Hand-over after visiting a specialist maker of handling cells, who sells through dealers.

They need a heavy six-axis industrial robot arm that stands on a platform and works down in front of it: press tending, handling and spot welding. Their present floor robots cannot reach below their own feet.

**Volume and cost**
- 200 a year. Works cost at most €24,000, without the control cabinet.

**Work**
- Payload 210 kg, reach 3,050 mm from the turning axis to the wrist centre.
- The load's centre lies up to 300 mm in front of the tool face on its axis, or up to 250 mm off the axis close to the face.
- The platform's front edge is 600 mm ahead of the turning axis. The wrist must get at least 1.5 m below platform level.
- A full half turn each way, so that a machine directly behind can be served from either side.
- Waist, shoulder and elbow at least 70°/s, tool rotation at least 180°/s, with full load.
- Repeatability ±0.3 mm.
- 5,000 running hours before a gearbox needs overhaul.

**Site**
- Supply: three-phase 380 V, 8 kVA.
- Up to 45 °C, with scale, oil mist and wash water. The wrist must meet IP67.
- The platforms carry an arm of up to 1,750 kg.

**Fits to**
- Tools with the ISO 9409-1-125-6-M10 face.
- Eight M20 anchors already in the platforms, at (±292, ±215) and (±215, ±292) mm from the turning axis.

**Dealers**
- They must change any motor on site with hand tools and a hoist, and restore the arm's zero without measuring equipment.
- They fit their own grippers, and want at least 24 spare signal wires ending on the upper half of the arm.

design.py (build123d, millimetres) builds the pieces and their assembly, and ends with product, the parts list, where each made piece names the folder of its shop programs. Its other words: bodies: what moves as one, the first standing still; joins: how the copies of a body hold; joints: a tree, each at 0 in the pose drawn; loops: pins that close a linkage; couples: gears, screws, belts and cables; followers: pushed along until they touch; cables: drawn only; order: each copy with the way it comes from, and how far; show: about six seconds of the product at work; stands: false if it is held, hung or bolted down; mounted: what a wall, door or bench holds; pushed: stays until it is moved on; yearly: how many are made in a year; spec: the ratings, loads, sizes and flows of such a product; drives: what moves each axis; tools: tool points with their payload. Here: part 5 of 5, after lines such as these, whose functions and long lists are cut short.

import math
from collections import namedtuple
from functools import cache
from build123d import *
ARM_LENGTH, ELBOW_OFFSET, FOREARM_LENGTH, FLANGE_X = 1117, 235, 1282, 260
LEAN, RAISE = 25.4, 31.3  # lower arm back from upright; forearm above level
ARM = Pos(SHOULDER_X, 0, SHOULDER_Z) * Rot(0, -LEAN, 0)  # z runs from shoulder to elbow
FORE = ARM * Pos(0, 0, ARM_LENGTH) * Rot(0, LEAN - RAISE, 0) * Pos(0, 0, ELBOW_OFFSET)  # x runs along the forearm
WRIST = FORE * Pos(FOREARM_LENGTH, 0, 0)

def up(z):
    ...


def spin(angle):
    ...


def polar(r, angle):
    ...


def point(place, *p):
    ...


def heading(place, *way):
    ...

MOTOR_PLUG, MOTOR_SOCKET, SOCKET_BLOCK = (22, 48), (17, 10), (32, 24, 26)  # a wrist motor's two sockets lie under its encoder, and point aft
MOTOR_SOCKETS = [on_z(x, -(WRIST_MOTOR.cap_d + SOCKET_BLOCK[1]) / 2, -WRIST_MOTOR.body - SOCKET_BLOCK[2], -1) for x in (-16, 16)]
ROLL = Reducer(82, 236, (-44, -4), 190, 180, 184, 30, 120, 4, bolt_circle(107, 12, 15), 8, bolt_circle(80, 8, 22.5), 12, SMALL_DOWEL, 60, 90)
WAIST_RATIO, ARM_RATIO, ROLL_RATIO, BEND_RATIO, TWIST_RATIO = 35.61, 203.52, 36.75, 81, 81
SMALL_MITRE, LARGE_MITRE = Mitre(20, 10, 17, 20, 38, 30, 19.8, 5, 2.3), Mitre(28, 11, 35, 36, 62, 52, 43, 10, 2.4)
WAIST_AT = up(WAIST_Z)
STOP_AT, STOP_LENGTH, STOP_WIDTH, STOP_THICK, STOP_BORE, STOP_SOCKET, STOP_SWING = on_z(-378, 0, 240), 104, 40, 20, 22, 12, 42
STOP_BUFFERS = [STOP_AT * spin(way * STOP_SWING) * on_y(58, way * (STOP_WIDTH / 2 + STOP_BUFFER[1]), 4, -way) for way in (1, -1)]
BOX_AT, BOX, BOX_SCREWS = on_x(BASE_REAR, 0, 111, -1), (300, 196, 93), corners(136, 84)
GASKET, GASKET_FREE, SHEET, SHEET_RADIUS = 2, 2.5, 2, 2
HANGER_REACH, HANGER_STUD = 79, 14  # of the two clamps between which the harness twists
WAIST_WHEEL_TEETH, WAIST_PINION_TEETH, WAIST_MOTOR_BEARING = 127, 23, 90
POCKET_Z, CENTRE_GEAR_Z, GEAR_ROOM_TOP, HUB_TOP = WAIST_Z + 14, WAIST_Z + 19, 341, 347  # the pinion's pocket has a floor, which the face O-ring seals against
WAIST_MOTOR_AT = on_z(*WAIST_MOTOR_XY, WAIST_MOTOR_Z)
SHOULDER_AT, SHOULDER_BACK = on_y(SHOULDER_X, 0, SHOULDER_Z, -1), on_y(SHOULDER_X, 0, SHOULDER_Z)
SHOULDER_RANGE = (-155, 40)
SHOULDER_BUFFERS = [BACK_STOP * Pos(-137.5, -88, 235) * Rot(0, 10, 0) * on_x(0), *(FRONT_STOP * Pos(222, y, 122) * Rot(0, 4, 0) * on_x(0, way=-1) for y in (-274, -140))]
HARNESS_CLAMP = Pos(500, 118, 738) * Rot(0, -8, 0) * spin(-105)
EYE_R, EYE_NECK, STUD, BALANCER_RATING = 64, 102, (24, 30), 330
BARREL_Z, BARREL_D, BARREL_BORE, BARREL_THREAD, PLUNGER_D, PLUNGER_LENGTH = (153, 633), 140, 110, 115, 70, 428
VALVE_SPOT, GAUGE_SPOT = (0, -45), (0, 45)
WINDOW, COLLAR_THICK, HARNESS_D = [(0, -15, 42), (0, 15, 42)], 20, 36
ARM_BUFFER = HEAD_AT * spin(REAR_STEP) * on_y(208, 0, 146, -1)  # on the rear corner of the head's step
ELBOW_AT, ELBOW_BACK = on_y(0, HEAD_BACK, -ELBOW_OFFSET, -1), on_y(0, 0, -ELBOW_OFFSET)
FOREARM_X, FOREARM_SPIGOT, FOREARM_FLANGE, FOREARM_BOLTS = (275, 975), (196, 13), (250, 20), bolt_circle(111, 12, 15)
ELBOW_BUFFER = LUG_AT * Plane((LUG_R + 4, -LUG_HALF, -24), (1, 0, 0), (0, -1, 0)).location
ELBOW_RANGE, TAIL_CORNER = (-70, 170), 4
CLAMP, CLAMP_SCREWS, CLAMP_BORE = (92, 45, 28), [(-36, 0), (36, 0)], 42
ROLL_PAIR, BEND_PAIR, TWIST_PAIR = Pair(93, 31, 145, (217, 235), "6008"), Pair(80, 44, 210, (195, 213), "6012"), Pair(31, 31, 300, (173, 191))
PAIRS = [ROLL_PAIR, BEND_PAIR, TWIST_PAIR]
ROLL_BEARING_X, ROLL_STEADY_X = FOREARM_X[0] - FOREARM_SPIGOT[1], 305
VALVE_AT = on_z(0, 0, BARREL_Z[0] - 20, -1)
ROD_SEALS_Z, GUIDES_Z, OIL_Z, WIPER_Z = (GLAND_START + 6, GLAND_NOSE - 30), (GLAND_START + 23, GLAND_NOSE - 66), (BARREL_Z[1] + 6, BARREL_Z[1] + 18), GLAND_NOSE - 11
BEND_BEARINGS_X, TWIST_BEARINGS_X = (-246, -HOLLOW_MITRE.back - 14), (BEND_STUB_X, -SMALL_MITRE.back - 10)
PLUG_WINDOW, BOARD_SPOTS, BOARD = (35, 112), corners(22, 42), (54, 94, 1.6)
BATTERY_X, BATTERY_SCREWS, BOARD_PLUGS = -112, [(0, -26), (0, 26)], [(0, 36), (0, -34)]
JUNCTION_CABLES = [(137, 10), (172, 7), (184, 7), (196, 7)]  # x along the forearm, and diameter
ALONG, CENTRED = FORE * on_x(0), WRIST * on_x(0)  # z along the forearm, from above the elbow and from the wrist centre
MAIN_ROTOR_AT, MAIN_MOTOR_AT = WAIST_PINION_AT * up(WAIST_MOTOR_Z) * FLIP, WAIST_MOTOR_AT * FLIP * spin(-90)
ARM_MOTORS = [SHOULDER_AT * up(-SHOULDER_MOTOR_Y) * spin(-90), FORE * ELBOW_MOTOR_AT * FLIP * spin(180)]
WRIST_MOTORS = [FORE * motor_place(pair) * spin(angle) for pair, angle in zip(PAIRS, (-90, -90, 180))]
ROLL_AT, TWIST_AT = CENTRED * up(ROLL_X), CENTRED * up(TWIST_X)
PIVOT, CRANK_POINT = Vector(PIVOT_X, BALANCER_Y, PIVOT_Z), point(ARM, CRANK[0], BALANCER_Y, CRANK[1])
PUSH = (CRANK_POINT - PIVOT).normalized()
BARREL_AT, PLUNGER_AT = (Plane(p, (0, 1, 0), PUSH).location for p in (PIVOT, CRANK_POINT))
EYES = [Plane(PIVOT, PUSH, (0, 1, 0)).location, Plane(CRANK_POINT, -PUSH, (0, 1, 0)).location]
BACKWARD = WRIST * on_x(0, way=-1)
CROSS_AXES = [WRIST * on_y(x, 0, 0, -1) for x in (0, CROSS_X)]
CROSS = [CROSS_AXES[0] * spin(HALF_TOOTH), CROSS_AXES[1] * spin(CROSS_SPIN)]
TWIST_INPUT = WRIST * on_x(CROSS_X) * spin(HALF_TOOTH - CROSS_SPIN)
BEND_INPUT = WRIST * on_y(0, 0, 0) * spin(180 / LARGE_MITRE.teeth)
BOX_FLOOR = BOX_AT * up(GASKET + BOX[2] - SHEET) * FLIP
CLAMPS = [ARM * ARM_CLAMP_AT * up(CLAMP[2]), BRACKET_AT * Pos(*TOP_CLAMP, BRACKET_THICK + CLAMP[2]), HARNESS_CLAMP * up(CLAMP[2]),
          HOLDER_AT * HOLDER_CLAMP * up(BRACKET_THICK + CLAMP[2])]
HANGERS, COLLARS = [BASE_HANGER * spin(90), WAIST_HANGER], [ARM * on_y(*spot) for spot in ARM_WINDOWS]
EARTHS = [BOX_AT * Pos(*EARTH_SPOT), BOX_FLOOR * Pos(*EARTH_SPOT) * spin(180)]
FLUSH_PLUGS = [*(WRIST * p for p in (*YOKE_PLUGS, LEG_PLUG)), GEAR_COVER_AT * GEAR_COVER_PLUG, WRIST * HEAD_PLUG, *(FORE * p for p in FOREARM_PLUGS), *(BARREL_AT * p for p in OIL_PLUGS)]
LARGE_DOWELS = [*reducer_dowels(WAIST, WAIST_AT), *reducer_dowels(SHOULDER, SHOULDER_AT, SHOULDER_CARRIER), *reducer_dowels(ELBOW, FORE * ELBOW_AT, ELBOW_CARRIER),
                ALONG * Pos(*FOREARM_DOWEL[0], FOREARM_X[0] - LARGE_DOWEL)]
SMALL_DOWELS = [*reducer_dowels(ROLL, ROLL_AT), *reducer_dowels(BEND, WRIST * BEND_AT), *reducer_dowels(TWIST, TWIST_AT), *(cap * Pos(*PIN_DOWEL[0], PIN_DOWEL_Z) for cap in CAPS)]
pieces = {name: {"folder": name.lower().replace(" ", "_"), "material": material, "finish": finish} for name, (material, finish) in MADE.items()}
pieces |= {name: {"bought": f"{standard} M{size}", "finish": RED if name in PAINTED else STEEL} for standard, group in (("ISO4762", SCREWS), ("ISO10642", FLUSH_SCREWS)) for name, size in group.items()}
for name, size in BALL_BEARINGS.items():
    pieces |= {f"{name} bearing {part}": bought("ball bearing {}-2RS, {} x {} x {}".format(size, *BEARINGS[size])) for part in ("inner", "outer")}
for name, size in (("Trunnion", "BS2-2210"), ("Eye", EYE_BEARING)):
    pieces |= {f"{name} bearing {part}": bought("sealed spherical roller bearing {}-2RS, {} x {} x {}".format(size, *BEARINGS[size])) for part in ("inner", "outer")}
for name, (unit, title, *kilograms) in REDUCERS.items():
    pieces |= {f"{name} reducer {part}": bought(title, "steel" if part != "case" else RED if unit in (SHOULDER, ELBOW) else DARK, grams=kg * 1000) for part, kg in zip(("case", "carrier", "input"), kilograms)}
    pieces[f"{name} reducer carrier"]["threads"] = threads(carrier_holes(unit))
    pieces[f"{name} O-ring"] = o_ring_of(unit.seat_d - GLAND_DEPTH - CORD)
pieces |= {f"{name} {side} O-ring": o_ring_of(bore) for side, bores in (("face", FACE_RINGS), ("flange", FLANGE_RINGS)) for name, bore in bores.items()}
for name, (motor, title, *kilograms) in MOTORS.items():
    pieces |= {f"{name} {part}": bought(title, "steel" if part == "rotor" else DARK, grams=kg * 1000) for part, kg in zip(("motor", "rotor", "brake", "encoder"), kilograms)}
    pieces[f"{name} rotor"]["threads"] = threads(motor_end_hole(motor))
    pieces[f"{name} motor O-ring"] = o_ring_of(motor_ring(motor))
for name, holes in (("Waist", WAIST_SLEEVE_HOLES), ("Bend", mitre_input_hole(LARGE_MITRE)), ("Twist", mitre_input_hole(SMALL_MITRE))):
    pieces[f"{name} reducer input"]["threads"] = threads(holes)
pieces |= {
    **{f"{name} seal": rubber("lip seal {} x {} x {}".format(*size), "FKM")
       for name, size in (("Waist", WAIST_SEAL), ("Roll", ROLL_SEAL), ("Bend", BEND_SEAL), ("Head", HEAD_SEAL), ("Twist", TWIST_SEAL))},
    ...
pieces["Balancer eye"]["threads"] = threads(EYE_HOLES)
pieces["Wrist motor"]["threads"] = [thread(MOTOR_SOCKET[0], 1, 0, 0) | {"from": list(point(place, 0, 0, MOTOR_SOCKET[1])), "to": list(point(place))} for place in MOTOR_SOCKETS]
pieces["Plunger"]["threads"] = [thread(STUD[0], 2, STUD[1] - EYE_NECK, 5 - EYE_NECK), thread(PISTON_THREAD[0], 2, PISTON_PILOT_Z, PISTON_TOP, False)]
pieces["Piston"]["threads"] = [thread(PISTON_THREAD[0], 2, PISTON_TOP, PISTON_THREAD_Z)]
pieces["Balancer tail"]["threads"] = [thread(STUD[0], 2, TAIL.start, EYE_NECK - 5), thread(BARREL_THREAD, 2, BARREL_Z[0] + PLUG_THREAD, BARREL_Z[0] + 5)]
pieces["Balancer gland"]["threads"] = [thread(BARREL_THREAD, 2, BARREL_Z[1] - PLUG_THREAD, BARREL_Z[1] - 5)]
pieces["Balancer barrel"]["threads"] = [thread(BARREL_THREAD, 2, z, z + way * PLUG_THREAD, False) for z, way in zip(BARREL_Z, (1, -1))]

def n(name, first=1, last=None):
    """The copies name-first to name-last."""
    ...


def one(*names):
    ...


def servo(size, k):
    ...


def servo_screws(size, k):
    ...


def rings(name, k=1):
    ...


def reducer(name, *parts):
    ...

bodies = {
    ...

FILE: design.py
    "flange": [*one("Tool flange", "Twist reducer carrier", "Cross bearing outer-5", "Small dowel-6"), *n("Flange screw", 1, 12)],
}

# What each bearing's inner and outer ring is pressed on; a ring that has none slides on, and is clamped or left to float.
BEARING_SEATS = [("Centre", 1, "Centre gear", None), ("Pinion", 1, "Waist pinion", None), ("Trunnion", 1, None, "Lower arm"), ("Roll wheel", 1, "Roll wheel", None),
                 ("Bend wheel", 1, "Bend wheel", "Roll wheel"), ("Twist wheel", 1, "Twist wheel", "Bend wheel"), ("Bend", 1, None, "Shaft sleeve"), ("Bend", 2, None, "Shaft sleeve"),
                 ("Bend", 3, None, "Bend reducer carrier"), ("Twist", 1, None, "Bend shaft"), ("Cross", 6, None, "Bend shaft"), ("Yoke", 1, None, "Wrist body"),
                 ("Roll steady", 1, "Roll wheel", None), ("Bend steady", 1, None, "Roll wheel"), ("Twist steady", 1, None, "Bend wheel"), ("Roll pinion", 1, "Roll pinion", None), ("Bend pinion", 1, "Bend pinion", None),
                 ("Eye", 1, None, "Balancer eye-1"), ("Eye", 2, None, "Balancer eye-2"),
                 *(("Cross", k, None, f"Cartridge-{(k + 1) // 2}") for k in range(1, 5)), ("Cross", 5, None, "Twist reducer carrier")]
joins = [[ring_name, *one(seat), "press"] for name, k, *seats in BEARING_SEATS for ring_name, seat in zip(rings(name, k), seats) if seat]
joins += [[*one(a, b), "press"] for a, b in (("Waist seal", "Waist ring"), ("Roll seal", "Forearm"), ("Bend seal", "Yoke"), ("Head seal", "Wrist body"), ("Twist seal", "Nose ring"),
                                             ("Roll pinion sleeve", "Elbow housing"), ("Bend pinion sleeve", "Elbow housing"),
                                             ("Harness collar-1", "Lower arm"), ("Harness collar-2", "Lower arm"))]  # the lip seals' rubber coats are 0.3 oversize, and drawn at their nominal size
joins += [[copy, "Connector box-1", "press"] for copy in (*n("Standoff", 1, 4), *n("Clinch nut", 1, 8), "Earth stud-1")]  # self-clinching
joins += [[f"Harness sleeve-{k}", f"Clamp half-{2 * k + side}", "clamp"] for k in (1, 2) for side in (3, 4)]
joins += [["Battery-1", "Battery holder-1", "press"]]  # the holder's sprung ribs grip the pack
joins += [[*one(a, b), "snap"] for a, b in (("Blanking plug-1", "Connector box"), ("Blanking plug-2", "Connector box"), ("Blanking plug-3", "Junction box"), ("Blanking plug-4", "Junction box"),
                                            ("Harness grommet", "Junction box"), ("Roll circlip", "Roll wheel"), ("Bend circlip", "Roll wheel"), ("Twist circlip", "Bend wheel"),
                                            ("Eye circlip-1", "Balancer eye-1"), ("Eye circlip-2", "Balancer eye-2"), ("Rod guide ring-1", "Balancer gland"), ("Rod guide ring-2", "Balancer gland"), ("Piston guide ring", "Piston"))]
DOWEL_SEATS = {"Large": [*reducer("Waist", "case", "carrier"), *reducer("Shoulder", "case", "carrier"), *reducer("Elbow", "case", "carrier"), "Elbow housing-1"],
               "Small": [*reducer("Roll", "case", "carrier"), *reducer("Bend", "case", "carrier"), *reducer("Twist", "case", "carrier"), "Pivot pin-1", "Crank pin-1"]}
joins += [[f"{size} dowel-{k}", seat, "press"] for size, seats in DOWEL_SEATS.items() for k, seat in enumerate(seats, 1)]  # the dowels are m6, and drawn at their nominal size


def hinge(name, on, moves, place, span=None):
    return {"name": name, "type": "hinge", "on": on, "moves": moves, "at": list(point(place)), "axis": list(heading(place)), **({"range": span} if span else {})}


def free(name, on, place):
    return hinge(name, on, name, place)


FORWARD, AFT = heading(ALONG), -heading(ALONG)
ELBOW_ANGLE = RAISE - LEAN
PIVOT_SPAN = (CRANK_POINT - PIVOT).length
joints = [
    hinge("J1", "base", "turret", WAIST_AT, [-180, 180]),
    hinge("J2", "turret", "lower arm", SHOULDER_AT, [end - LEAN for end in SHOULDER_RANGE]),
    hinge("J3", "lower arm", "forearm", FORE * ELBOW_AT, [end - ELBOW_ANGLE for end in ELBOW_RANGE]),
    hinge("J4", "forearm", "wrist body", ROLL_AT, [-360, 360]),
    hinge("J5", "wrist body", "yoke", CROSS_AXES[0], [-125, 125]),
    hinge("J6", "yoke", "flange", TWIST_AT, [-360, 360]),
    hinge("swinging stop", "base", "swinging stop", STOP_AT, [-42, 42]),
    free("balancer", "turret", EYES[0]),
    {"name": "plunger", "type": "slide", "on": "balancer", "moves": "plunger", "at": list(point(BARREL_AT, 0, 0, GUIDES_Z[1])), "axis": list(PUSH), "range": [850 - PIVOT_SPAN, 1110 - PIVOT_SPAN]},
    free("centre gear", "turret", up(GEAR_ROOM_TOP)), free("J1 rotor", "turret", WAIST_MOTOR_AT), free("J2 rotor", "turret", ARM_MOTORS[0]), free("J3 rotor", "forearm", ARM_MOTORS[1]),
    *(free(f"J{k} rotor", "forearm", place) for k, place in zip((4, 5, 6), WRIST_MOTORS)),
    free("roll tube", "forearm", ALONG * up(ROLL_BEARING_X)), free("bend tube", "wrist body", CENTRED * up(BEND_BEARINGS_X[0])), free("twist tube", "wrist body", CENTRED * up(TWIST_BEARINGS_X[0])),
    free("bend input", "wrist body", BEND_INPUT * up(LARGE_MITRE.back)), *(free(f"cross shaft {k + 1}", "yoke", CROSS[k] * up(SMALL_MITRE.back)) for k in (0, 1)),
    free("twist input", "yoke", TWIST_INPUT * up(SMALL_MITRE.back)),
]


def couple(follows, drive, ratio, follower, driver, **more):
    return {"follows": follows, "drive": drive, "ratio": ratio, "between": one(follower, driver), **more}


def through(name, follows, drive, ratio, output="carrier"):
    return couple(follows, drive, ratio, *reducer(name, "input", output), unit=True)


couples = [
    through("Waist", "centre gear", "J1", -WAIST_RATIO), couple("J1 rotor", "centre gear", -WAIST_WHEEL_TEETH / WAIST_PINION_TEETH, "Waist pinion", "Centre gear"),
    through("Shoulder", "J2 rotor", "J2", ARM_RATIO), through("Elbow", "J3 rotor", "J3", -ARM_RATIO),
    through("Roll", "roll tube", "J4", ROLL_RATIO), couple("J4 rotor", "roll tube", -ROLL_PAIR.wheel / ROLL_PAIR.pinion, "Roll pinion", "Roll wheel"),
    through("Bend", "bend input", "J5", BEND_RATIO, "case"), couple("bend tube", "bend input", 1, "Hollow mitre gear", "Large mitre gear"),
    couple("J5 rotor", "bend tube", -BEND_PAIR.wheel / BEND_PAIR.pinion, "Bend pinion", "Bend wheel"),
    through("Twist", "twist input", "J6", TWIST_RATIO), couple("cross shaft 2", "twist input", -1, "Small mitre gear-3", "Small mitre gear-4"),
    couple("cross shaft 1", "cross shaft 2", -1, "Cross gear-1", "Cross gear-2"), couple("twist tube", "cross shaft 1", 1, "Small mitre gear-1", "Small mitre gear-2"),
    couple("J6 rotor", "twist tube", -TWIST_PAIR.wheel / TWIST_PAIR.pinion, "Twist pinion", "Twist wheel"),
]

# Ratings are the lesser of motor x ratio x 0.8 and the reducer's torque for 6,000 hours.
# With 210 kg centred 300 beyond the flange, J3 holds 5,900 N m at most, and J2 6,300 in forward reach, as the balancer takes the rest.
# Folded right under the shelf J2 holds up to 6,900, and right over backward 7,600, which asks 47 of its motor's 48 N m.
drives = [{"joint": joint, "by": [f"{size} motor-{k}", f"{size} rotor-{k}"], "rated": rated, "peak": peak, "speed": speed, "brake": True, **more} for joint, size, k, rated, peak, speed, more in (
    ("J1", "Main", 1, 3900, 9800, 90, {}), ("J2", "Arm", 1, 7000, 17500, 80, {}), ("J3", "Arm", 2, 7000, 17500, 85, {}),
    ("J4", "Wrist", 1, 1320, 3600, 160, {}), ("J5", "Wrist", 2, 1600, 4000, 120, {"with": "J4"}), ("J6", "Wrist", 3, 784, 1960, 220, {"with": "J5"}))]

# ---------------------------------------------------------------- order of assembly
UP, DOWN, NEAR, FAR, FRONT, REAR = (0, 0, 1), (0, 0, -1), (0, -1, 0), (0, 1, 0), (1, 0, 0), (-1, 0, 0)
ABOVE = heading(FORE)


def put(copies, way=None, travel=0):
    copies = [copies] if isinstance(copies, str) else copies
    step = {"put": [c if c[0] == "@" else one(c)[0] for c in copies]}
    return step | ({"from": list(way), "travel": travel} if travel else {})


def group(name, *steps):
    return {"group": name, "steps": list(steps)}


def key_in(copy, place):
    return put(copy, heading(place, 1, 0, 0), 15)


def motor_group(size, k, place, *steps):
    return group(f"{size} motor {k}", put([*servo(size, k), f"{size} rotor-{k}"]), put(f"{size} motor O-ring-{k}", heading(place), 100), *steps)


def motor_on(size, k, place, travel):
    return [put(f"@{size} motor {k}", -heading(place), travel), put(servo_screws(size, k), -heading(place), 320)]


def dowels_in(size, first):
    """A reducer's two."""
    places = LARGE_DOWELS if size == "Large" else SMALL_DOWELS
    return [put(f"{size} dowel-{k}", heading(places[k - 1]), 30) for k in (first, first + 1)]


def flush_plugs(first, last):
    return [put(f"Flush plug-{k}", heading(FLUSH_PLUGS[k - 1]), 30) for k in range(first, last + 1)]


def mitre_on(k, place):
    """A small mitre gear's washer and screw, from the apex."""
    return [put(f"End washer-{k}", -heading(place), 30), put(f"End screw-{k}", -heading(place), 30)]


def cartridge_group(k):
    shaft = CROSS[k - 1]
    return group(f"cartridge {k}", put(f"Cartridge-{k}"), put(f"Cartridge O-ring-{k}", FAR, 50), put(rings("Cross", 2 * k - 1), FAR, 30), put(f"Cross spacer-{k}", NEAR, 50),
                 put(rings("Cross", 2 * k), NEAR, 30), put(f"Cross shaft-{k}", NEAR, 100),
                 key_in(f"Small key-{2 * k}", shaft), put(f"Small mitre gear-{k + 1}", FAR, 40), *mitre_on(k + 1, shaft), key_in(f"Small key-{2 * k + 1}", shaft))


def from_the_side(screw, spots, travel):
    """Screws that drop in beside the forearm or the wrist's neck, and run aft into their holes."""
    return [{"put": n(screw, k), "path": [list(FORWARD * travel), list(heading(ALONG, x, y, 0).normalized() * 400)]} for k, (x, y) in enumerate(spots, 1)]


order = [
    put("Base"), put("Harness hanger-1", DOWN, 190),
    group("waist reducer", put(reducer("Waist")), put("Waist O-ring", DOWN, 130), put("Tube O-ring", DOWN, 30), put("Waist face O-ring", UP, 20), put("Grease plug-5", DOWN, 20), *dowels_in("Large", 1)),
    put("@waist reducer", UP, 200),
    group("waist ring", put("Waist ring"), put("Waist seal", DOWN, 50)),
    put("@waist ring", UP, 80), put(n("Waist ring screw", 1, 24), UP, 100),
    put("Centre gear", UP, 30), put(n("Centre gear screw", 1, 6), UP, 60), put(rings("Centre"), UP, 30),
    *(put(f"Stop buffer-{k}", heading(place), 14) for k, place in enumerate(STOP_BUFFERS, 1)), put("Swinging stop", UP, 50), put("Stop bush", UP, 50), put("Stop screw", UP, 70),
    group("turret", put("Turret"), put("Stop dog", DOWN, 50), put(n("Dog screw", 1, 2), DOWN, 90), *(put(f"Buffer-{k}", heading(place), 20) for k, place in enumerate(SHOULDER_BUFFERS, 1))),
    put("@turret", UP, 140), put(n("Turret screw", 1, 12), UP, 480), put(n("Grease plug", 1, 2), UP, 40),  # the screws take a bit on a 400 mm extension
    group("cable tube", put("Cable tube"), put("Tube top O-ring", DOWN, 280)),
    put("@cable tube", UP, 700), put(n("Tube screw", 1, 4), UP, 40), {"put": ["Harness hanger-2"], "path": [[0, -16, 0], [-110, 0, 0], [0, 0, 320]]},
    motor_group("Main", 1, MAIN_MOTOR_AT, put("Waist pinion", DOWN, 90), put("Waist pinion screw", DOWN, 130), put(rings("Pinion"), DOWN, 110)),
    *motor_on("Main", 1, MAIN_MOTOR_AT, 500),

    group("lower arm", put("Lower arm"), put(rings("Trunnion"), NEAR, 40), put("Eye bolt plug", heading(ARM, 1, 0, 0), 30), put(n("Harness collar", 1, 2), FAR, 140),
          put("Stop buffer-3", heading(ARM * ARM_BUFFER), 14)),
    group("balancer", put("Balancer gland"), put("Rod guide ring-1", -PUSH, 60), put("Rod seal-1", -PUSH, 30), put("Rod guide ring-2", PUSH, 80), put("Rod seal-2", PUSH, 40), put("Wiper", PUSH, 20),
          put("Barrel O-ring-2", -PUSH, 30), put("Plunger", PUSH, 450), *flush_plugs(8, 9),
          group("piston", put("Piston"), put("Piston guide ring", -PUSH, 40)), put("@piston", -PUSH, 40), put("Balancer barrel", -PUSH, 400),
          group("tail", put("Balancer tail"), put("Barrel O-ring-1", PUSH, 30), put("Charging valve", -PUSH, 30), put("Pressure gauge", -PUSH, 30)), put("@tail", -PUSH, 60),
          *(step for k, way in ((1, -PUSH), (2, PUSH)) for step in (put(f"Balancer eye-{k}", way, 40), put(rings("Eye", k), FAR, 70), put(f"Eye circlip-{k}", FAR, 30),
                                                                    put(f"Eye spacer-{2 * k - 1}", FAR, 30), put(f"Eye spacer-{2 * k}", NEAR, 30)))),
    group("arm and balancer", put("@lower arm"), put("@balancer", DOWN, 300), put("Crank pin", NEAR, 200), put("Small dowel-8", NEAR, 20), put("Pin cap-2", NEAR, 30), put(n("Cap screw", 4, 6), NEAR, 40)),
    put("@arm and balancer", UP, 600),
    put("Pivot pin", NEAR, 350), put("Small dowel-7", NEAR, 20), put("Pin cap-1", NEAR, 30), put(n("Cap screw", 1, 3), NEAR, 40),
    put("Trunnion", NEAR, 140), put(n("Trunnion screw", 1, 3), NEAR, 40),
    group("shoulder reducer", put(reducer("Shoulder", "case", "carrier")), put("Shoulder O-ring-1", NEAR, 100), put("Shoulder face O-ring", NEAR, 20), put("Shoulder O-ring-2", FAR, 40), *dowels_in("Large", 3)),
    put("@shoulder reducer", FAR, 300), put(n("Shoulder carrier screw", 1, 12), FAR, 220),
    put("Motor mount", FAR, 60), put(n("Mount screw", 1, 16), FAR, 160), put(n("Grease plug", 3, 4), FAR, 70),
    motor_group("Arm", 1, ARM_MOTORS[0], put("Shoulder reducer input", NEAR, 90), put("Shoulder input screw", NEAR, 110)),
    *motor_on("Arm", 1, ARM_MOTORS[0], 170),
    put("Clamp half-5", heading(HARNESS_CLAMP), 60), put("Harness sleeve-1", heading(HARNESS_CLAMP), 60), put("Clamp half-6", heading(HARNESS_CLAMP), 60), put(n("Clamp screw", 3, 4), heading(HARNESS_CLAMP), 90),

    group("elbow reducer", put(reducer("Elbow", "case", "carrier")), put("Elbow O-ring", FAR, 100), *dowels_in("Large", 5)),
    group("elbow", put("Elbow housing"), put("@elbow reducer", NEAR, 150), put(n("Elbow case screw", 1, 16), NEAR, 70), put("Buffer-4", heading(FORE * ELBOW_BUFFER), 30),
          put("Zero plate", NEAR, 20), put(n("Zero plate screw", 1, 2), NEAR, 20), put("Roll pinion sleeve", AFT, 100), put("Bend pinion sleeve", AFT, 100), put("Large dowel-7", FORWARD, 30),
          put(n("Grease plug", 6, 9), FAR, 230), put("Port plate", FORWARD, 30), put(n("Port screw", 1, 2), FORWARD, 30), put(n("User socket", 1, 3), FORWARD, 40)),
    put("@elbow", FAR, 200), put(n("Elbow carrier screw", 1, 12), NEAR, 200),
    put("Elbow cover", NEAR, 80), put(n("Elbow cover screw", 1, 4), NEAR, 80), put("Cover plug", NEAR, 80),
    put("Clamp half-1", NEAR, 90), put("Conduit sleeve", NEAR, 90), put("Clamp half-2", NEAR, 60), put(n("Clamp screw", 1, 2), NEAR, 90),
    motor_group("Arm", 2, ARM_MOTORS[1], put("Elbow reducer input", NEAR, 90), put("Elbow input screw", NEAR, 90)),
    *motor_on("Arm", 2, ARM_MOTORS[1], 350),

    group("drive tubes", put("Roll wheel"), put("Bearing retainer", FORWARD, 120), put(rings("Roll wheel"), FORWARD, 120), put("Roll circlip", FORWARD, 100), put(rings("Roll steady"), FORWARD, 70), put("Roll tube", FORWARD, 60),
          put(rings("Bend steady"), AFT, 80), put(rings("Bend wheel"), AFT, 30), put("Bend circlip", AFT, 20),
          group("bend wheel", put("Bend wheel"), put(rings("Twist steady"), AFT, 80), put(rings("Twist wheel"), AFT, 30), put("Twist circlip", AFT, 20)), put("@bend wheel", AFT, 120), put("Bend tube", FORWARD, 720),
          put("Twist wheel", AFT, 180), put("Twist tube", FORWARD, 780)),
    group("forearm", put("Forearm"), put("Forearm O-ring", AFT, 30), put("Roll seal", FORWARD, 70), *flush_plugs(6, 7), put("@drive tubes", AFT, 790), put(n("Retainer screw", 1, 4), AFT, 110)),
    put("@forearm", FORWARD, 130), *from_the_side("Forearm screw", FOREARM_BOLTS, 120),
    group("roll reducer", put(reducer("Roll")), put("Roll O-ring", AFT, 120), put("Roll face O-ring", FORWARD, 20), *dowels_in("Small", 1)),
    put("@roll reducer", FORWARD, 150), put(n("Roll case screw", 1, 12), FORWARD, 80),
    *(step for k, (name, pair) in enumerate(zip(("Roll", "Bend", "Twist"), PAIRS), 1) for step in (
        group(f"{name} pinion", put(f"{name} pinion"), *[put(rings(f"{name} pinion"), AFT, 80)] * bool(pair.steady)),
        motor_group("Wrist", k, WRIST_MOTORS[k - 1], put(f"@{name} pinion", FORWARD, 60), put(f"Pinion washer-{k}", FORWARD, 30), put(f"{name} pinion screw", FORWARD, 90)),
        *motor_on("Wrist", k, WRIST_MOTORS[k - 1], 330))),
    put(n("Motor plug", 1, 6), AFT, 40),

    group("wrist shafts", put("Bend shaft"), key_in("Wide key-1", CENTRED), put("Hollow mitre gear", AFT, 280), put(rings("Bend", 2), AFT, 260), put("Shaft sleeve", AFT, 260),
          put(rings("Bend", 1), AFT, 80), put("Bend nut", AFT, 70), put(rings("Twist"), AFT, 30), put(rings("Cross", 6), FORWARD, 40),
          group("twist shaft", put("Twist shaft"), key_in("Small key-1", CENTRED), put("Small mitre gear-1", FORWARD, 40), *mitre_on(1, BACKWARD)),
          put("@twist shaft", FORWARD, 360), put("Twist nut", AFT, 80)),
    group("wrist body", put("Wrist body"), put("@wrist shafts", AFT, 270), put(n("Sleeve screw", 1, 4), AFT, 110), put(rings("Yoke"), NEAR, 30), put("Head seal", NEAR, 20), put("Grease plug-10", NEAR, 30), *flush_plugs(5, 5)),
    put("@wrist body", FORWARD, 130), *from_the_side("Wrist body screw", ROLL.carrier_bolts, 50),
    group("yoke", put("Yoke"), put("Bend seal", FAR, 90), *flush_plugs(1, 3)), put("@yoke", FORWARD, 260),
    cartridge_group(1), cartridge_group(2), put("@cartridge 1", NEAR, 130), put("@cartridge 2", NEAR, 130), put(n("Cartridge screw", 1, 8), NEAR, 60),
    put("Cross gear-1", NEAR, 50), put("Cross gear-2", NEAR, 50), put(n("End washer", 5, 6), NEAR, 30), put(n("End screw", 5, 6), NEAR, 30),
    put("Cover gasket", NEAR, 20), put("Gear cover", NEAR, 30), put(n("Gear cover screw", 1, 6), NEAR, 40), *flush_plugs(4, 4),
    group("bend reducer", put(reducer("Bend")), put("Bend O-ring", NEAR, 90), put("Bend face O-ring", NEAR, 40), put("Bend flange O-ring", FAR, 30),
          put(rings("Bend", 3), NEAR, 50), key_in("Wide key-2", BEND_INPUT), put("Large mitre gear", NEAR, 40), put("Bend input washer", NEAR, 30),
          put("Bend input screw", NEAR, 40), *dowels_in("Small", 3)),
    put("@bend reducer", FAR, 150), put(n("Bend carrier screw", 1, 12), FAR, 110), put("Bend cover", FAR, 30), put(n("Bend cover screw", 1, 12), FAR, 70), put(n("Grease plug", 11, 12), FAR, 30),
    group("twist reducer", put(reducer("Twist")), put("Twist O-ring", AFT, 70), put("Twist flange O-ring", FORWARD, 40),
          put(rings("Cross", 5), AFT, 50), key_in("Small key-6", TWIST_INPUT), put("Small mitre gear-4", AFT, 40), *mitre_on(4, TWIST_INPUT), *dowels_in("Small", 5)),
    put("@twist reducer", FORWARD, 90),
    group("nose ring", put("Nose ring"), put("Twist seal", FORWARD, 30)), put("@nose ring", FORWARD, 70), put(n("Nose screw", 1, 16), FORWARD, 70),
    put("Tool flange", FORWARD, 30), put(n("Flange screw", 1, 12), FORWARD, 60),

    put("Clamp bracket", ABOVE, 150), put(n("Bracket screw", 1, 2), ABOVE, 40), put("Clamp half-3", ABOVE, 60), put("Clamp half-4", ABOVE, 60), put(n("Plate clamp screw", 1, 2), ABOVE, 90),
    put(n("Holder post", 1, 2), FAR, 30), put("Harness holder", FAR, 30), put(n("Holder screw", 1, 2), FAR, 180),
    put("Clamp half-7", FAR, 40), put("Harness sleeve-2", FAR, 40), put("Clamp half-8", FAR, 40), put(n("Plate clamp screw", 3, 4), FAR, 70),
    put("Junction floor", ABOVE, 80), put("Terminal block", ABOVE, 80), put(n("Terminal screw", 1, 2), ABOVE, 80), put(n("Junction spacer", 1, 4), ABOVE, 80),
    group("junction box", put("Junction box"), put("Harness grommet", FAR, 20), put(n("Blanking plug", 3, 4), ABOVE, 20)),
    put("@junction box", ABOVE, 80), put(n("Junction screw", 1, 4), ABOVE, 80),
    group("connector box", put("Connector box"), put(n("Standoff", 1, 4), REAR, 20), put("Earth stud", REAR, 20), put(n("Clinch nut", 1, 8), FRONT, 110),
          put(n("Panel connector", 1, 2), REAR, 40), put(n("Connector screw", 1, 8), REAR, 40), put("Earth lug-2", FRONT, 110), put("Earth nut", FRONT, 110),
          put("Battery board", FRONT, 110), put(n("Board screw", 1, 4), FRONT, 110), put("Battery holder", FRONT, 110), put(n("Battery screw", 1, 2), REAR, 20), put("Battery", FRONT, 110),
          put(n("Blanking plug", 1, 2), NEAR, 20)),
    put("Earth lug-1", REAR, 20), put("Earth screw", REAR, 30), put("Box gasket", REAR, 30), put(n("Box spacer", 1, 4), REAR, 30), put("@connector box", REAR, 60), put(n("Box screw", 1, 4), REAR, 130),
]

# ---------------------------------------------------------------- harness
# The cabinet (three-phase 380 V, 8 kVA, with the stop circuit that cuts the drives and drops the brakes) is left out; its two cables plug into the connector box.
# Rail                       Source                    Load                                  Way
# 380 V, 12 A, 35 A peak     servo drive 1             J1 motor                              power connector, a 13 mm cable (4 x 2.5 mm2)
# 380 V, 16 A, 40 A peak     servo drives 2 and 3      J2 and J3 motors                      power connector, a 13 mm cable each (4 x 2.5 mm2)
# 380 V, 7 A, 20 A peak      servo drives 4 to 6       J4 to J6 motors                       power connector, an 11 mm cable each (4 x 1.5 mm2)
# 24 V, 1.1 A each           brake outputs 1 to 6      the six spring brakes                 a shielded pair of 0.75 mm2 in each power cable
# 5 V, 0.1 A each            encoder inputs 1 to 6     encoders and winding thermistors      signal connector, a 7 mm cable each (4 pairs)
# 3.6 V, 0.1 mA each         battery and its board     the encoders' turn counters           board to signal connector, then a pair in each encoder cable
# 24 V, 2 A a core           the cabinet's I/O         three user sockets at the elbow       signal connector, 32 x 0.2 mm2 to the junction box, a 7 mm cable to each socket
# Earth                      the cabinet's earth bar   base, connector box and each motor    power connector, a 4 mm2 lead to a stud on base and box; a core of each power cable
def way(body, place, *spots):
    return [(body, point(place, *spot)) for spot in spots]


def cable(d, stops):
    spots = [p for _, p in stops]
    legs = [(b - a) / (b - a).length ** 2 for a, b in zip(spots, spots[1:])]  # the shorter leg leads
    ways = [(a + b).normalized() for a, b in zip(legs[:1] + legs, legs + legs[-1:])]
    return {"d": d, "finish": "black rubber", "through": [[body, list(p), list(w)] for (body, p), w in zip(stops, ways)]}


def strand(r, angle, count=None):
    """The way of a cable that lies at r and angle in the harness."""
    side, stops = Vector(0, 1, 0), []
    for body, p, w in cable(0, HARNESS)["through"][:count]:
        side = (side - Vector(w) * side.dot(Vector(w))).normalized()
        stops.append((body, Plane(p, side, w).from_local_coords(polar(r, angle))))
    return stops


def plug(k, r, angle):
    """From the back of panel connector k to the harness, in the same lay."""
    y, z = polar(r, angle)
    return way("base", Location(), *((x, (1 - 2 * k) * spread + y * squeeze, BOX_AT.position.Z + z * 1.4) for x, spread, squeeze in ((-481, 62, 0.6), (-455, 60, 0.7), (-370, 28, 1.1))))


def held(body, place, reach):
    """Straight through a clamp whose bore lies along y."""
    return way(body, place, (0, -reach, 0), (0, 0, 0), (0, reach, 0))


def motor_lead(k, socket):
    """Straight into the back of a wrist motor's plug."""
    return way("forearm", WRIST_MOTORS[k] * MOTOR_SOCKETS[socket], (0, 0, MOTOR_PLUG[1] + 20), (0, 0, MOTOR_PLUG[1]))


def conduit(start, stops, end):
    """A ribbed hose round a loop of the harness; start and end are the faces that it butts on."""
    return cable(HARNESS_D + 6, [*way(*start), *stops, *way(*end)])


WORLD, UP_THE_TUBE = Location(), 11
THROUGH_SHOULDER, THROUGH_ELBOW = held("turret", CLAMPS[2], 45), held("forearm", CLAMPS[3] * spin(180), 40)
INTO_ARM, OUT_OF_ARM = (held("lower arm", place * up(-COLLAR_THICK / 2) * Rot(angle, 0, 0), 30) for place, angle in zip(COLLARS, (-90, 90)))
# From clamp to collar the shoulder's loop is 1,150 long; J2 takes up 900 of that at the end of its reach down
SHOULDER_LOOP = way("lower arm", ARM, (92, 108, 240), (146, 165, 305), (125, 255, 410), (35, 320, 510), (-80, 315, 565), (-150, 240, 555), (-115, 145, 475), (-25, 60, 412))
# From collar to clamp the elbow's loop is 1,010 long; J3 takes up 950 of that when the forearm is folded right back
ELBOW_LOOP = way("lower arm", ARM, (-5, 50, 655), (-30, 245, 615), (-120, 430, 745), (-140, 435, 885), (-135, 410, 965))
HARNESS = [*held("base", HANGERS[0] * up(HANGER_REACH) * spin(180), 30), *way("base", WORLD, (-155, 0, 55), (-88, 0, 35), (-26, 0, 58), (0, 0, 117), (0, 0, 160)),  # it twists in the cable tube
           *held("turret", HANGERS[1] * up(HANGER_REACH), 30), *way("turret", WORLD, (28, 2, 516), (105, 25, 556), (148, 115, 585), (175, 205, 630), (260, 228, 715), (375, 165, 755)),
           *THROUGH_SHOULDER, *SHOULDER_LOOP, *INTO_ARM, *way("lower arm", ARM, (20, -185, 420), (15, -240, 520), (3, -245, 615), (-3, -212, 672)), *OUT_OF_ARM, *ELBOW_LOOP, *THROUGH_ELBOW]
cables = [
    conduit(("turret", CLAMPS[2], (0, CLAMP[1] / 2, 0)), [THROUGH_SHOULDER[-1], *SHOULDER_LOOP, INTO_ARM[0]], ("lower arm", COLLARS[0], (0, 0, 0))),
    conduit(("lower arm", COLLARS[1], (0, 0, 0)), [OUT_OF_ARM[-1], *ELBOW_LOOP, THROUGH_ELBOW[0]], ("forearm", CLAMPS[3], (0, CLAMP[1] / 2, 0))),
    cable(13, plug(0, 25, 45) + strand(24.5, 45, UP_THE_TUBE) + way("turret", WORLD, (-45, 28, 510), (-125, 110, 530), (-105, 240, 540), (-15, 262, 605), (0, 250, 663))),
    cable(7, plug(1, 25, 135) + strand(23, 135, UP_THE_TUBE) + way("turret", WORLD, (-55, -10, 518), (-145, 110, 552), (-110, 250, 610), (-55, 255, 720), (-74, 200, 749), (-76, 160, 749))),
    cable(13, plug(0, 25, 315) + strand(24.5, 315, UP_THE_TUBE) + way("turret", WORLD, (48, 28, 503), (118, 58, 510), (150, 150, 520), (240, 240, 490), (480, 310, 430), (615, 380, 447), (630, 438, 450))),
    cable(7, plug(1, 25, 225) + strand(23, 225, UP_THE_TUBE) + way("turret", WORLD, (50, -26, 492), (150, 30, 510), (180, 150, 538), (260, 235, 520), (430, 380, 510), (500, 510, 545), (544, 524, 550))),
    cable(13, plug(0, 12, 0) + strand(12, 0) + way("forearm", FORE, (-22, 385, -132), (-66, 388, -72), (-148, 385, -92), (-182, 345, -170), (-135, 302, -228), (-100, 272, -235))),
    cable(7, plug(1, 14.5, 45) + strand(14.5, 45) + way("forearm", FORE, (14, 384, -138), (12, 356, -88), (0, 316, -105), (0, 310, -149))),
    cable(11, plug(0, 12, 90) + strand(12, 90) + way("forearm", FORE, (0, 385, -125), (-55, 345, -90), (-150, 270, -87), (-196, 228, -87), (-178, 180, -87)) + motor_lead(0, 0)),
    cable(7, plug(1, 14.5, 135) + strand(14.5, 135) + way("forearm", FORE, (-10, 385, -112), (-65, 335, -62), (-150, 262, -55), (-182, 208, -55), (-168, 171, -55)) + motor_lead(0, 1)),
    cable(11, plug(0, 12, 180) + strand(12, 180) + way("forearm", FORE, (5, 368, -110), (-30, 335, -10), (-145, 275, 42), (-196, 233, 46), (-178, 185, 46)) + motor_lead(1, 0)),
    cable(7, plug(1, 14.5, 225) + strand(14.5, 225) + way("forearm", FORE, (-2, 366, -108), (-20, 320, 15), (-140, 268, 74), (-182, 213, 78), (-168, 176, 78)) + motor_lead(1, 1)),
    cable(11, plug(0, 12, 270) + strand(12, 270) + way("forearm", FORE, (-38, 372, -135), (-120, 340, -122), (-225, 215, -68), (-240, 55, -22), (-190, -35, -10)) + motor_lead(2, 0)),
    cable(7, plug(1, 14.5, 315) + strand(14.5, 315) + way("forearm", FORE, (-47, 368, -142), (-118, 315, -112), (-212, 225, -25), (-215, 70, -8), (-180, -3, -10)) + motor_lead(2, 1)),
    cable(10, plug(1, 0, 0) + strand(0, 0) + way("forearm", FORE, (45, 390, -95), (100, 335, 70), (135, 200, 150), (137, 110, 152), (137, 40, 152))),
    *(cable(7, way("forearm", FORE, (x, 40, 152), (x, 110, 152), (x, 200, 146), (x, 232, 60), (x, 232, -140), (x, 200, -212), (x, y + 40, -215), (220, y + 2, -191), (249, y, -188)))
      for (x, _), y in zip(JUNCTION_CABLES[1:], (49, 85, 121))),
    cable(4, way("base", EARTHS[0], (0, -22, 3.5), (2, -38, 10), (20, -46, 32), (38, -36, 54), (42, -32, 73))),
    cable(4, way("base", EARTHS[1], (0, -22, 3.5), (-3, -35, 14), (-16, -30, 36), (-38, -6, 40), (-46, 8, 20))),
    cable(4, way("base", BOX_FLOOR, (BATTERY_X + 8, 30, 60), (BATTERY_X + 25, 45, 72), (-30, 40, 55), (*BOARD_PLUGS[0], 30), (*BOARD_PLUGS[0], 8 - SHEET + BOARD[2]))),
    cable(6, way("base", BOX_FLOOR, (*BOARD_PLUGS[1], 8 - SHEET + BOARD[2]), (*BOARD_PLUGS[1], 35), (30, -46, 58), (60, -46, 42), (62, -46, 20))),
]
product = {
    "name": "Six-axis shelf arm, 210 kg, 3050 mm",
    "yearly": 200,
    "pieces": pieces,
    "bodies": bodies,
    "joins": joins,
    "joints": joints,
    "loops": [{"between": ["plunger", "lower arm"], "at": list(CRANK_POINT), "axis": [0, 1, 0]}],
    "couples": couples,
    "followers": [{"joint": "swinging stop", "between": ["Swinging stop-1", "Stop dog-1"], "pushed": True}],
    "drives": drives,
    "tools": [{"on": "Tool flange-1", "at": list(point(WRIST, FLANGE_X, 0, 0)), "payload_kg": 210}],
    "cables": cables,
    "order": order,
    "stands": False,
    "mounted": ["Base-1"],  # by eight M20 anchors, which come with the foundation
    "show": [{"move": {"J1": 60, "J2": -85, "J3": 25, "J5": -60}, "seconds": 1.4}, {"move": {"J2": -40, "J3": 15, "J6": 180}, "seconds": 0.9},
             {"move": {"J1": -70, "J4": 180, "J5": 70}, "seconds": 1.5}, {"move": {"J2": -105, "J3": 45, "J5": 62, "J6": -90}, "seconds": 1.2},
             {"move": {"J1": 0, "J2": 0, "J3": 0, "J4": 0, "J5": 0, "J6": 0}, "seconds": 1.5}],
    "spec": {"grams": 1_500_000, "volts": 380, "watts": 8000, "mates": [["Tool flange-1", "PCD 125"]], "loads": [{"in": "Balancer barrel-1", "bar": BALANCER_RATING}],
             "flows": [{"of": "nitrogen", "bar": BALANCER_RATING, "in": list(point(BARREL_AT * VALVE_AT, *VALVE_SPOT, -20)), "out": list(point(BARREL_AT, 0, 46, BARREL_Z[1] - 70)), "bore": 5}]},
}
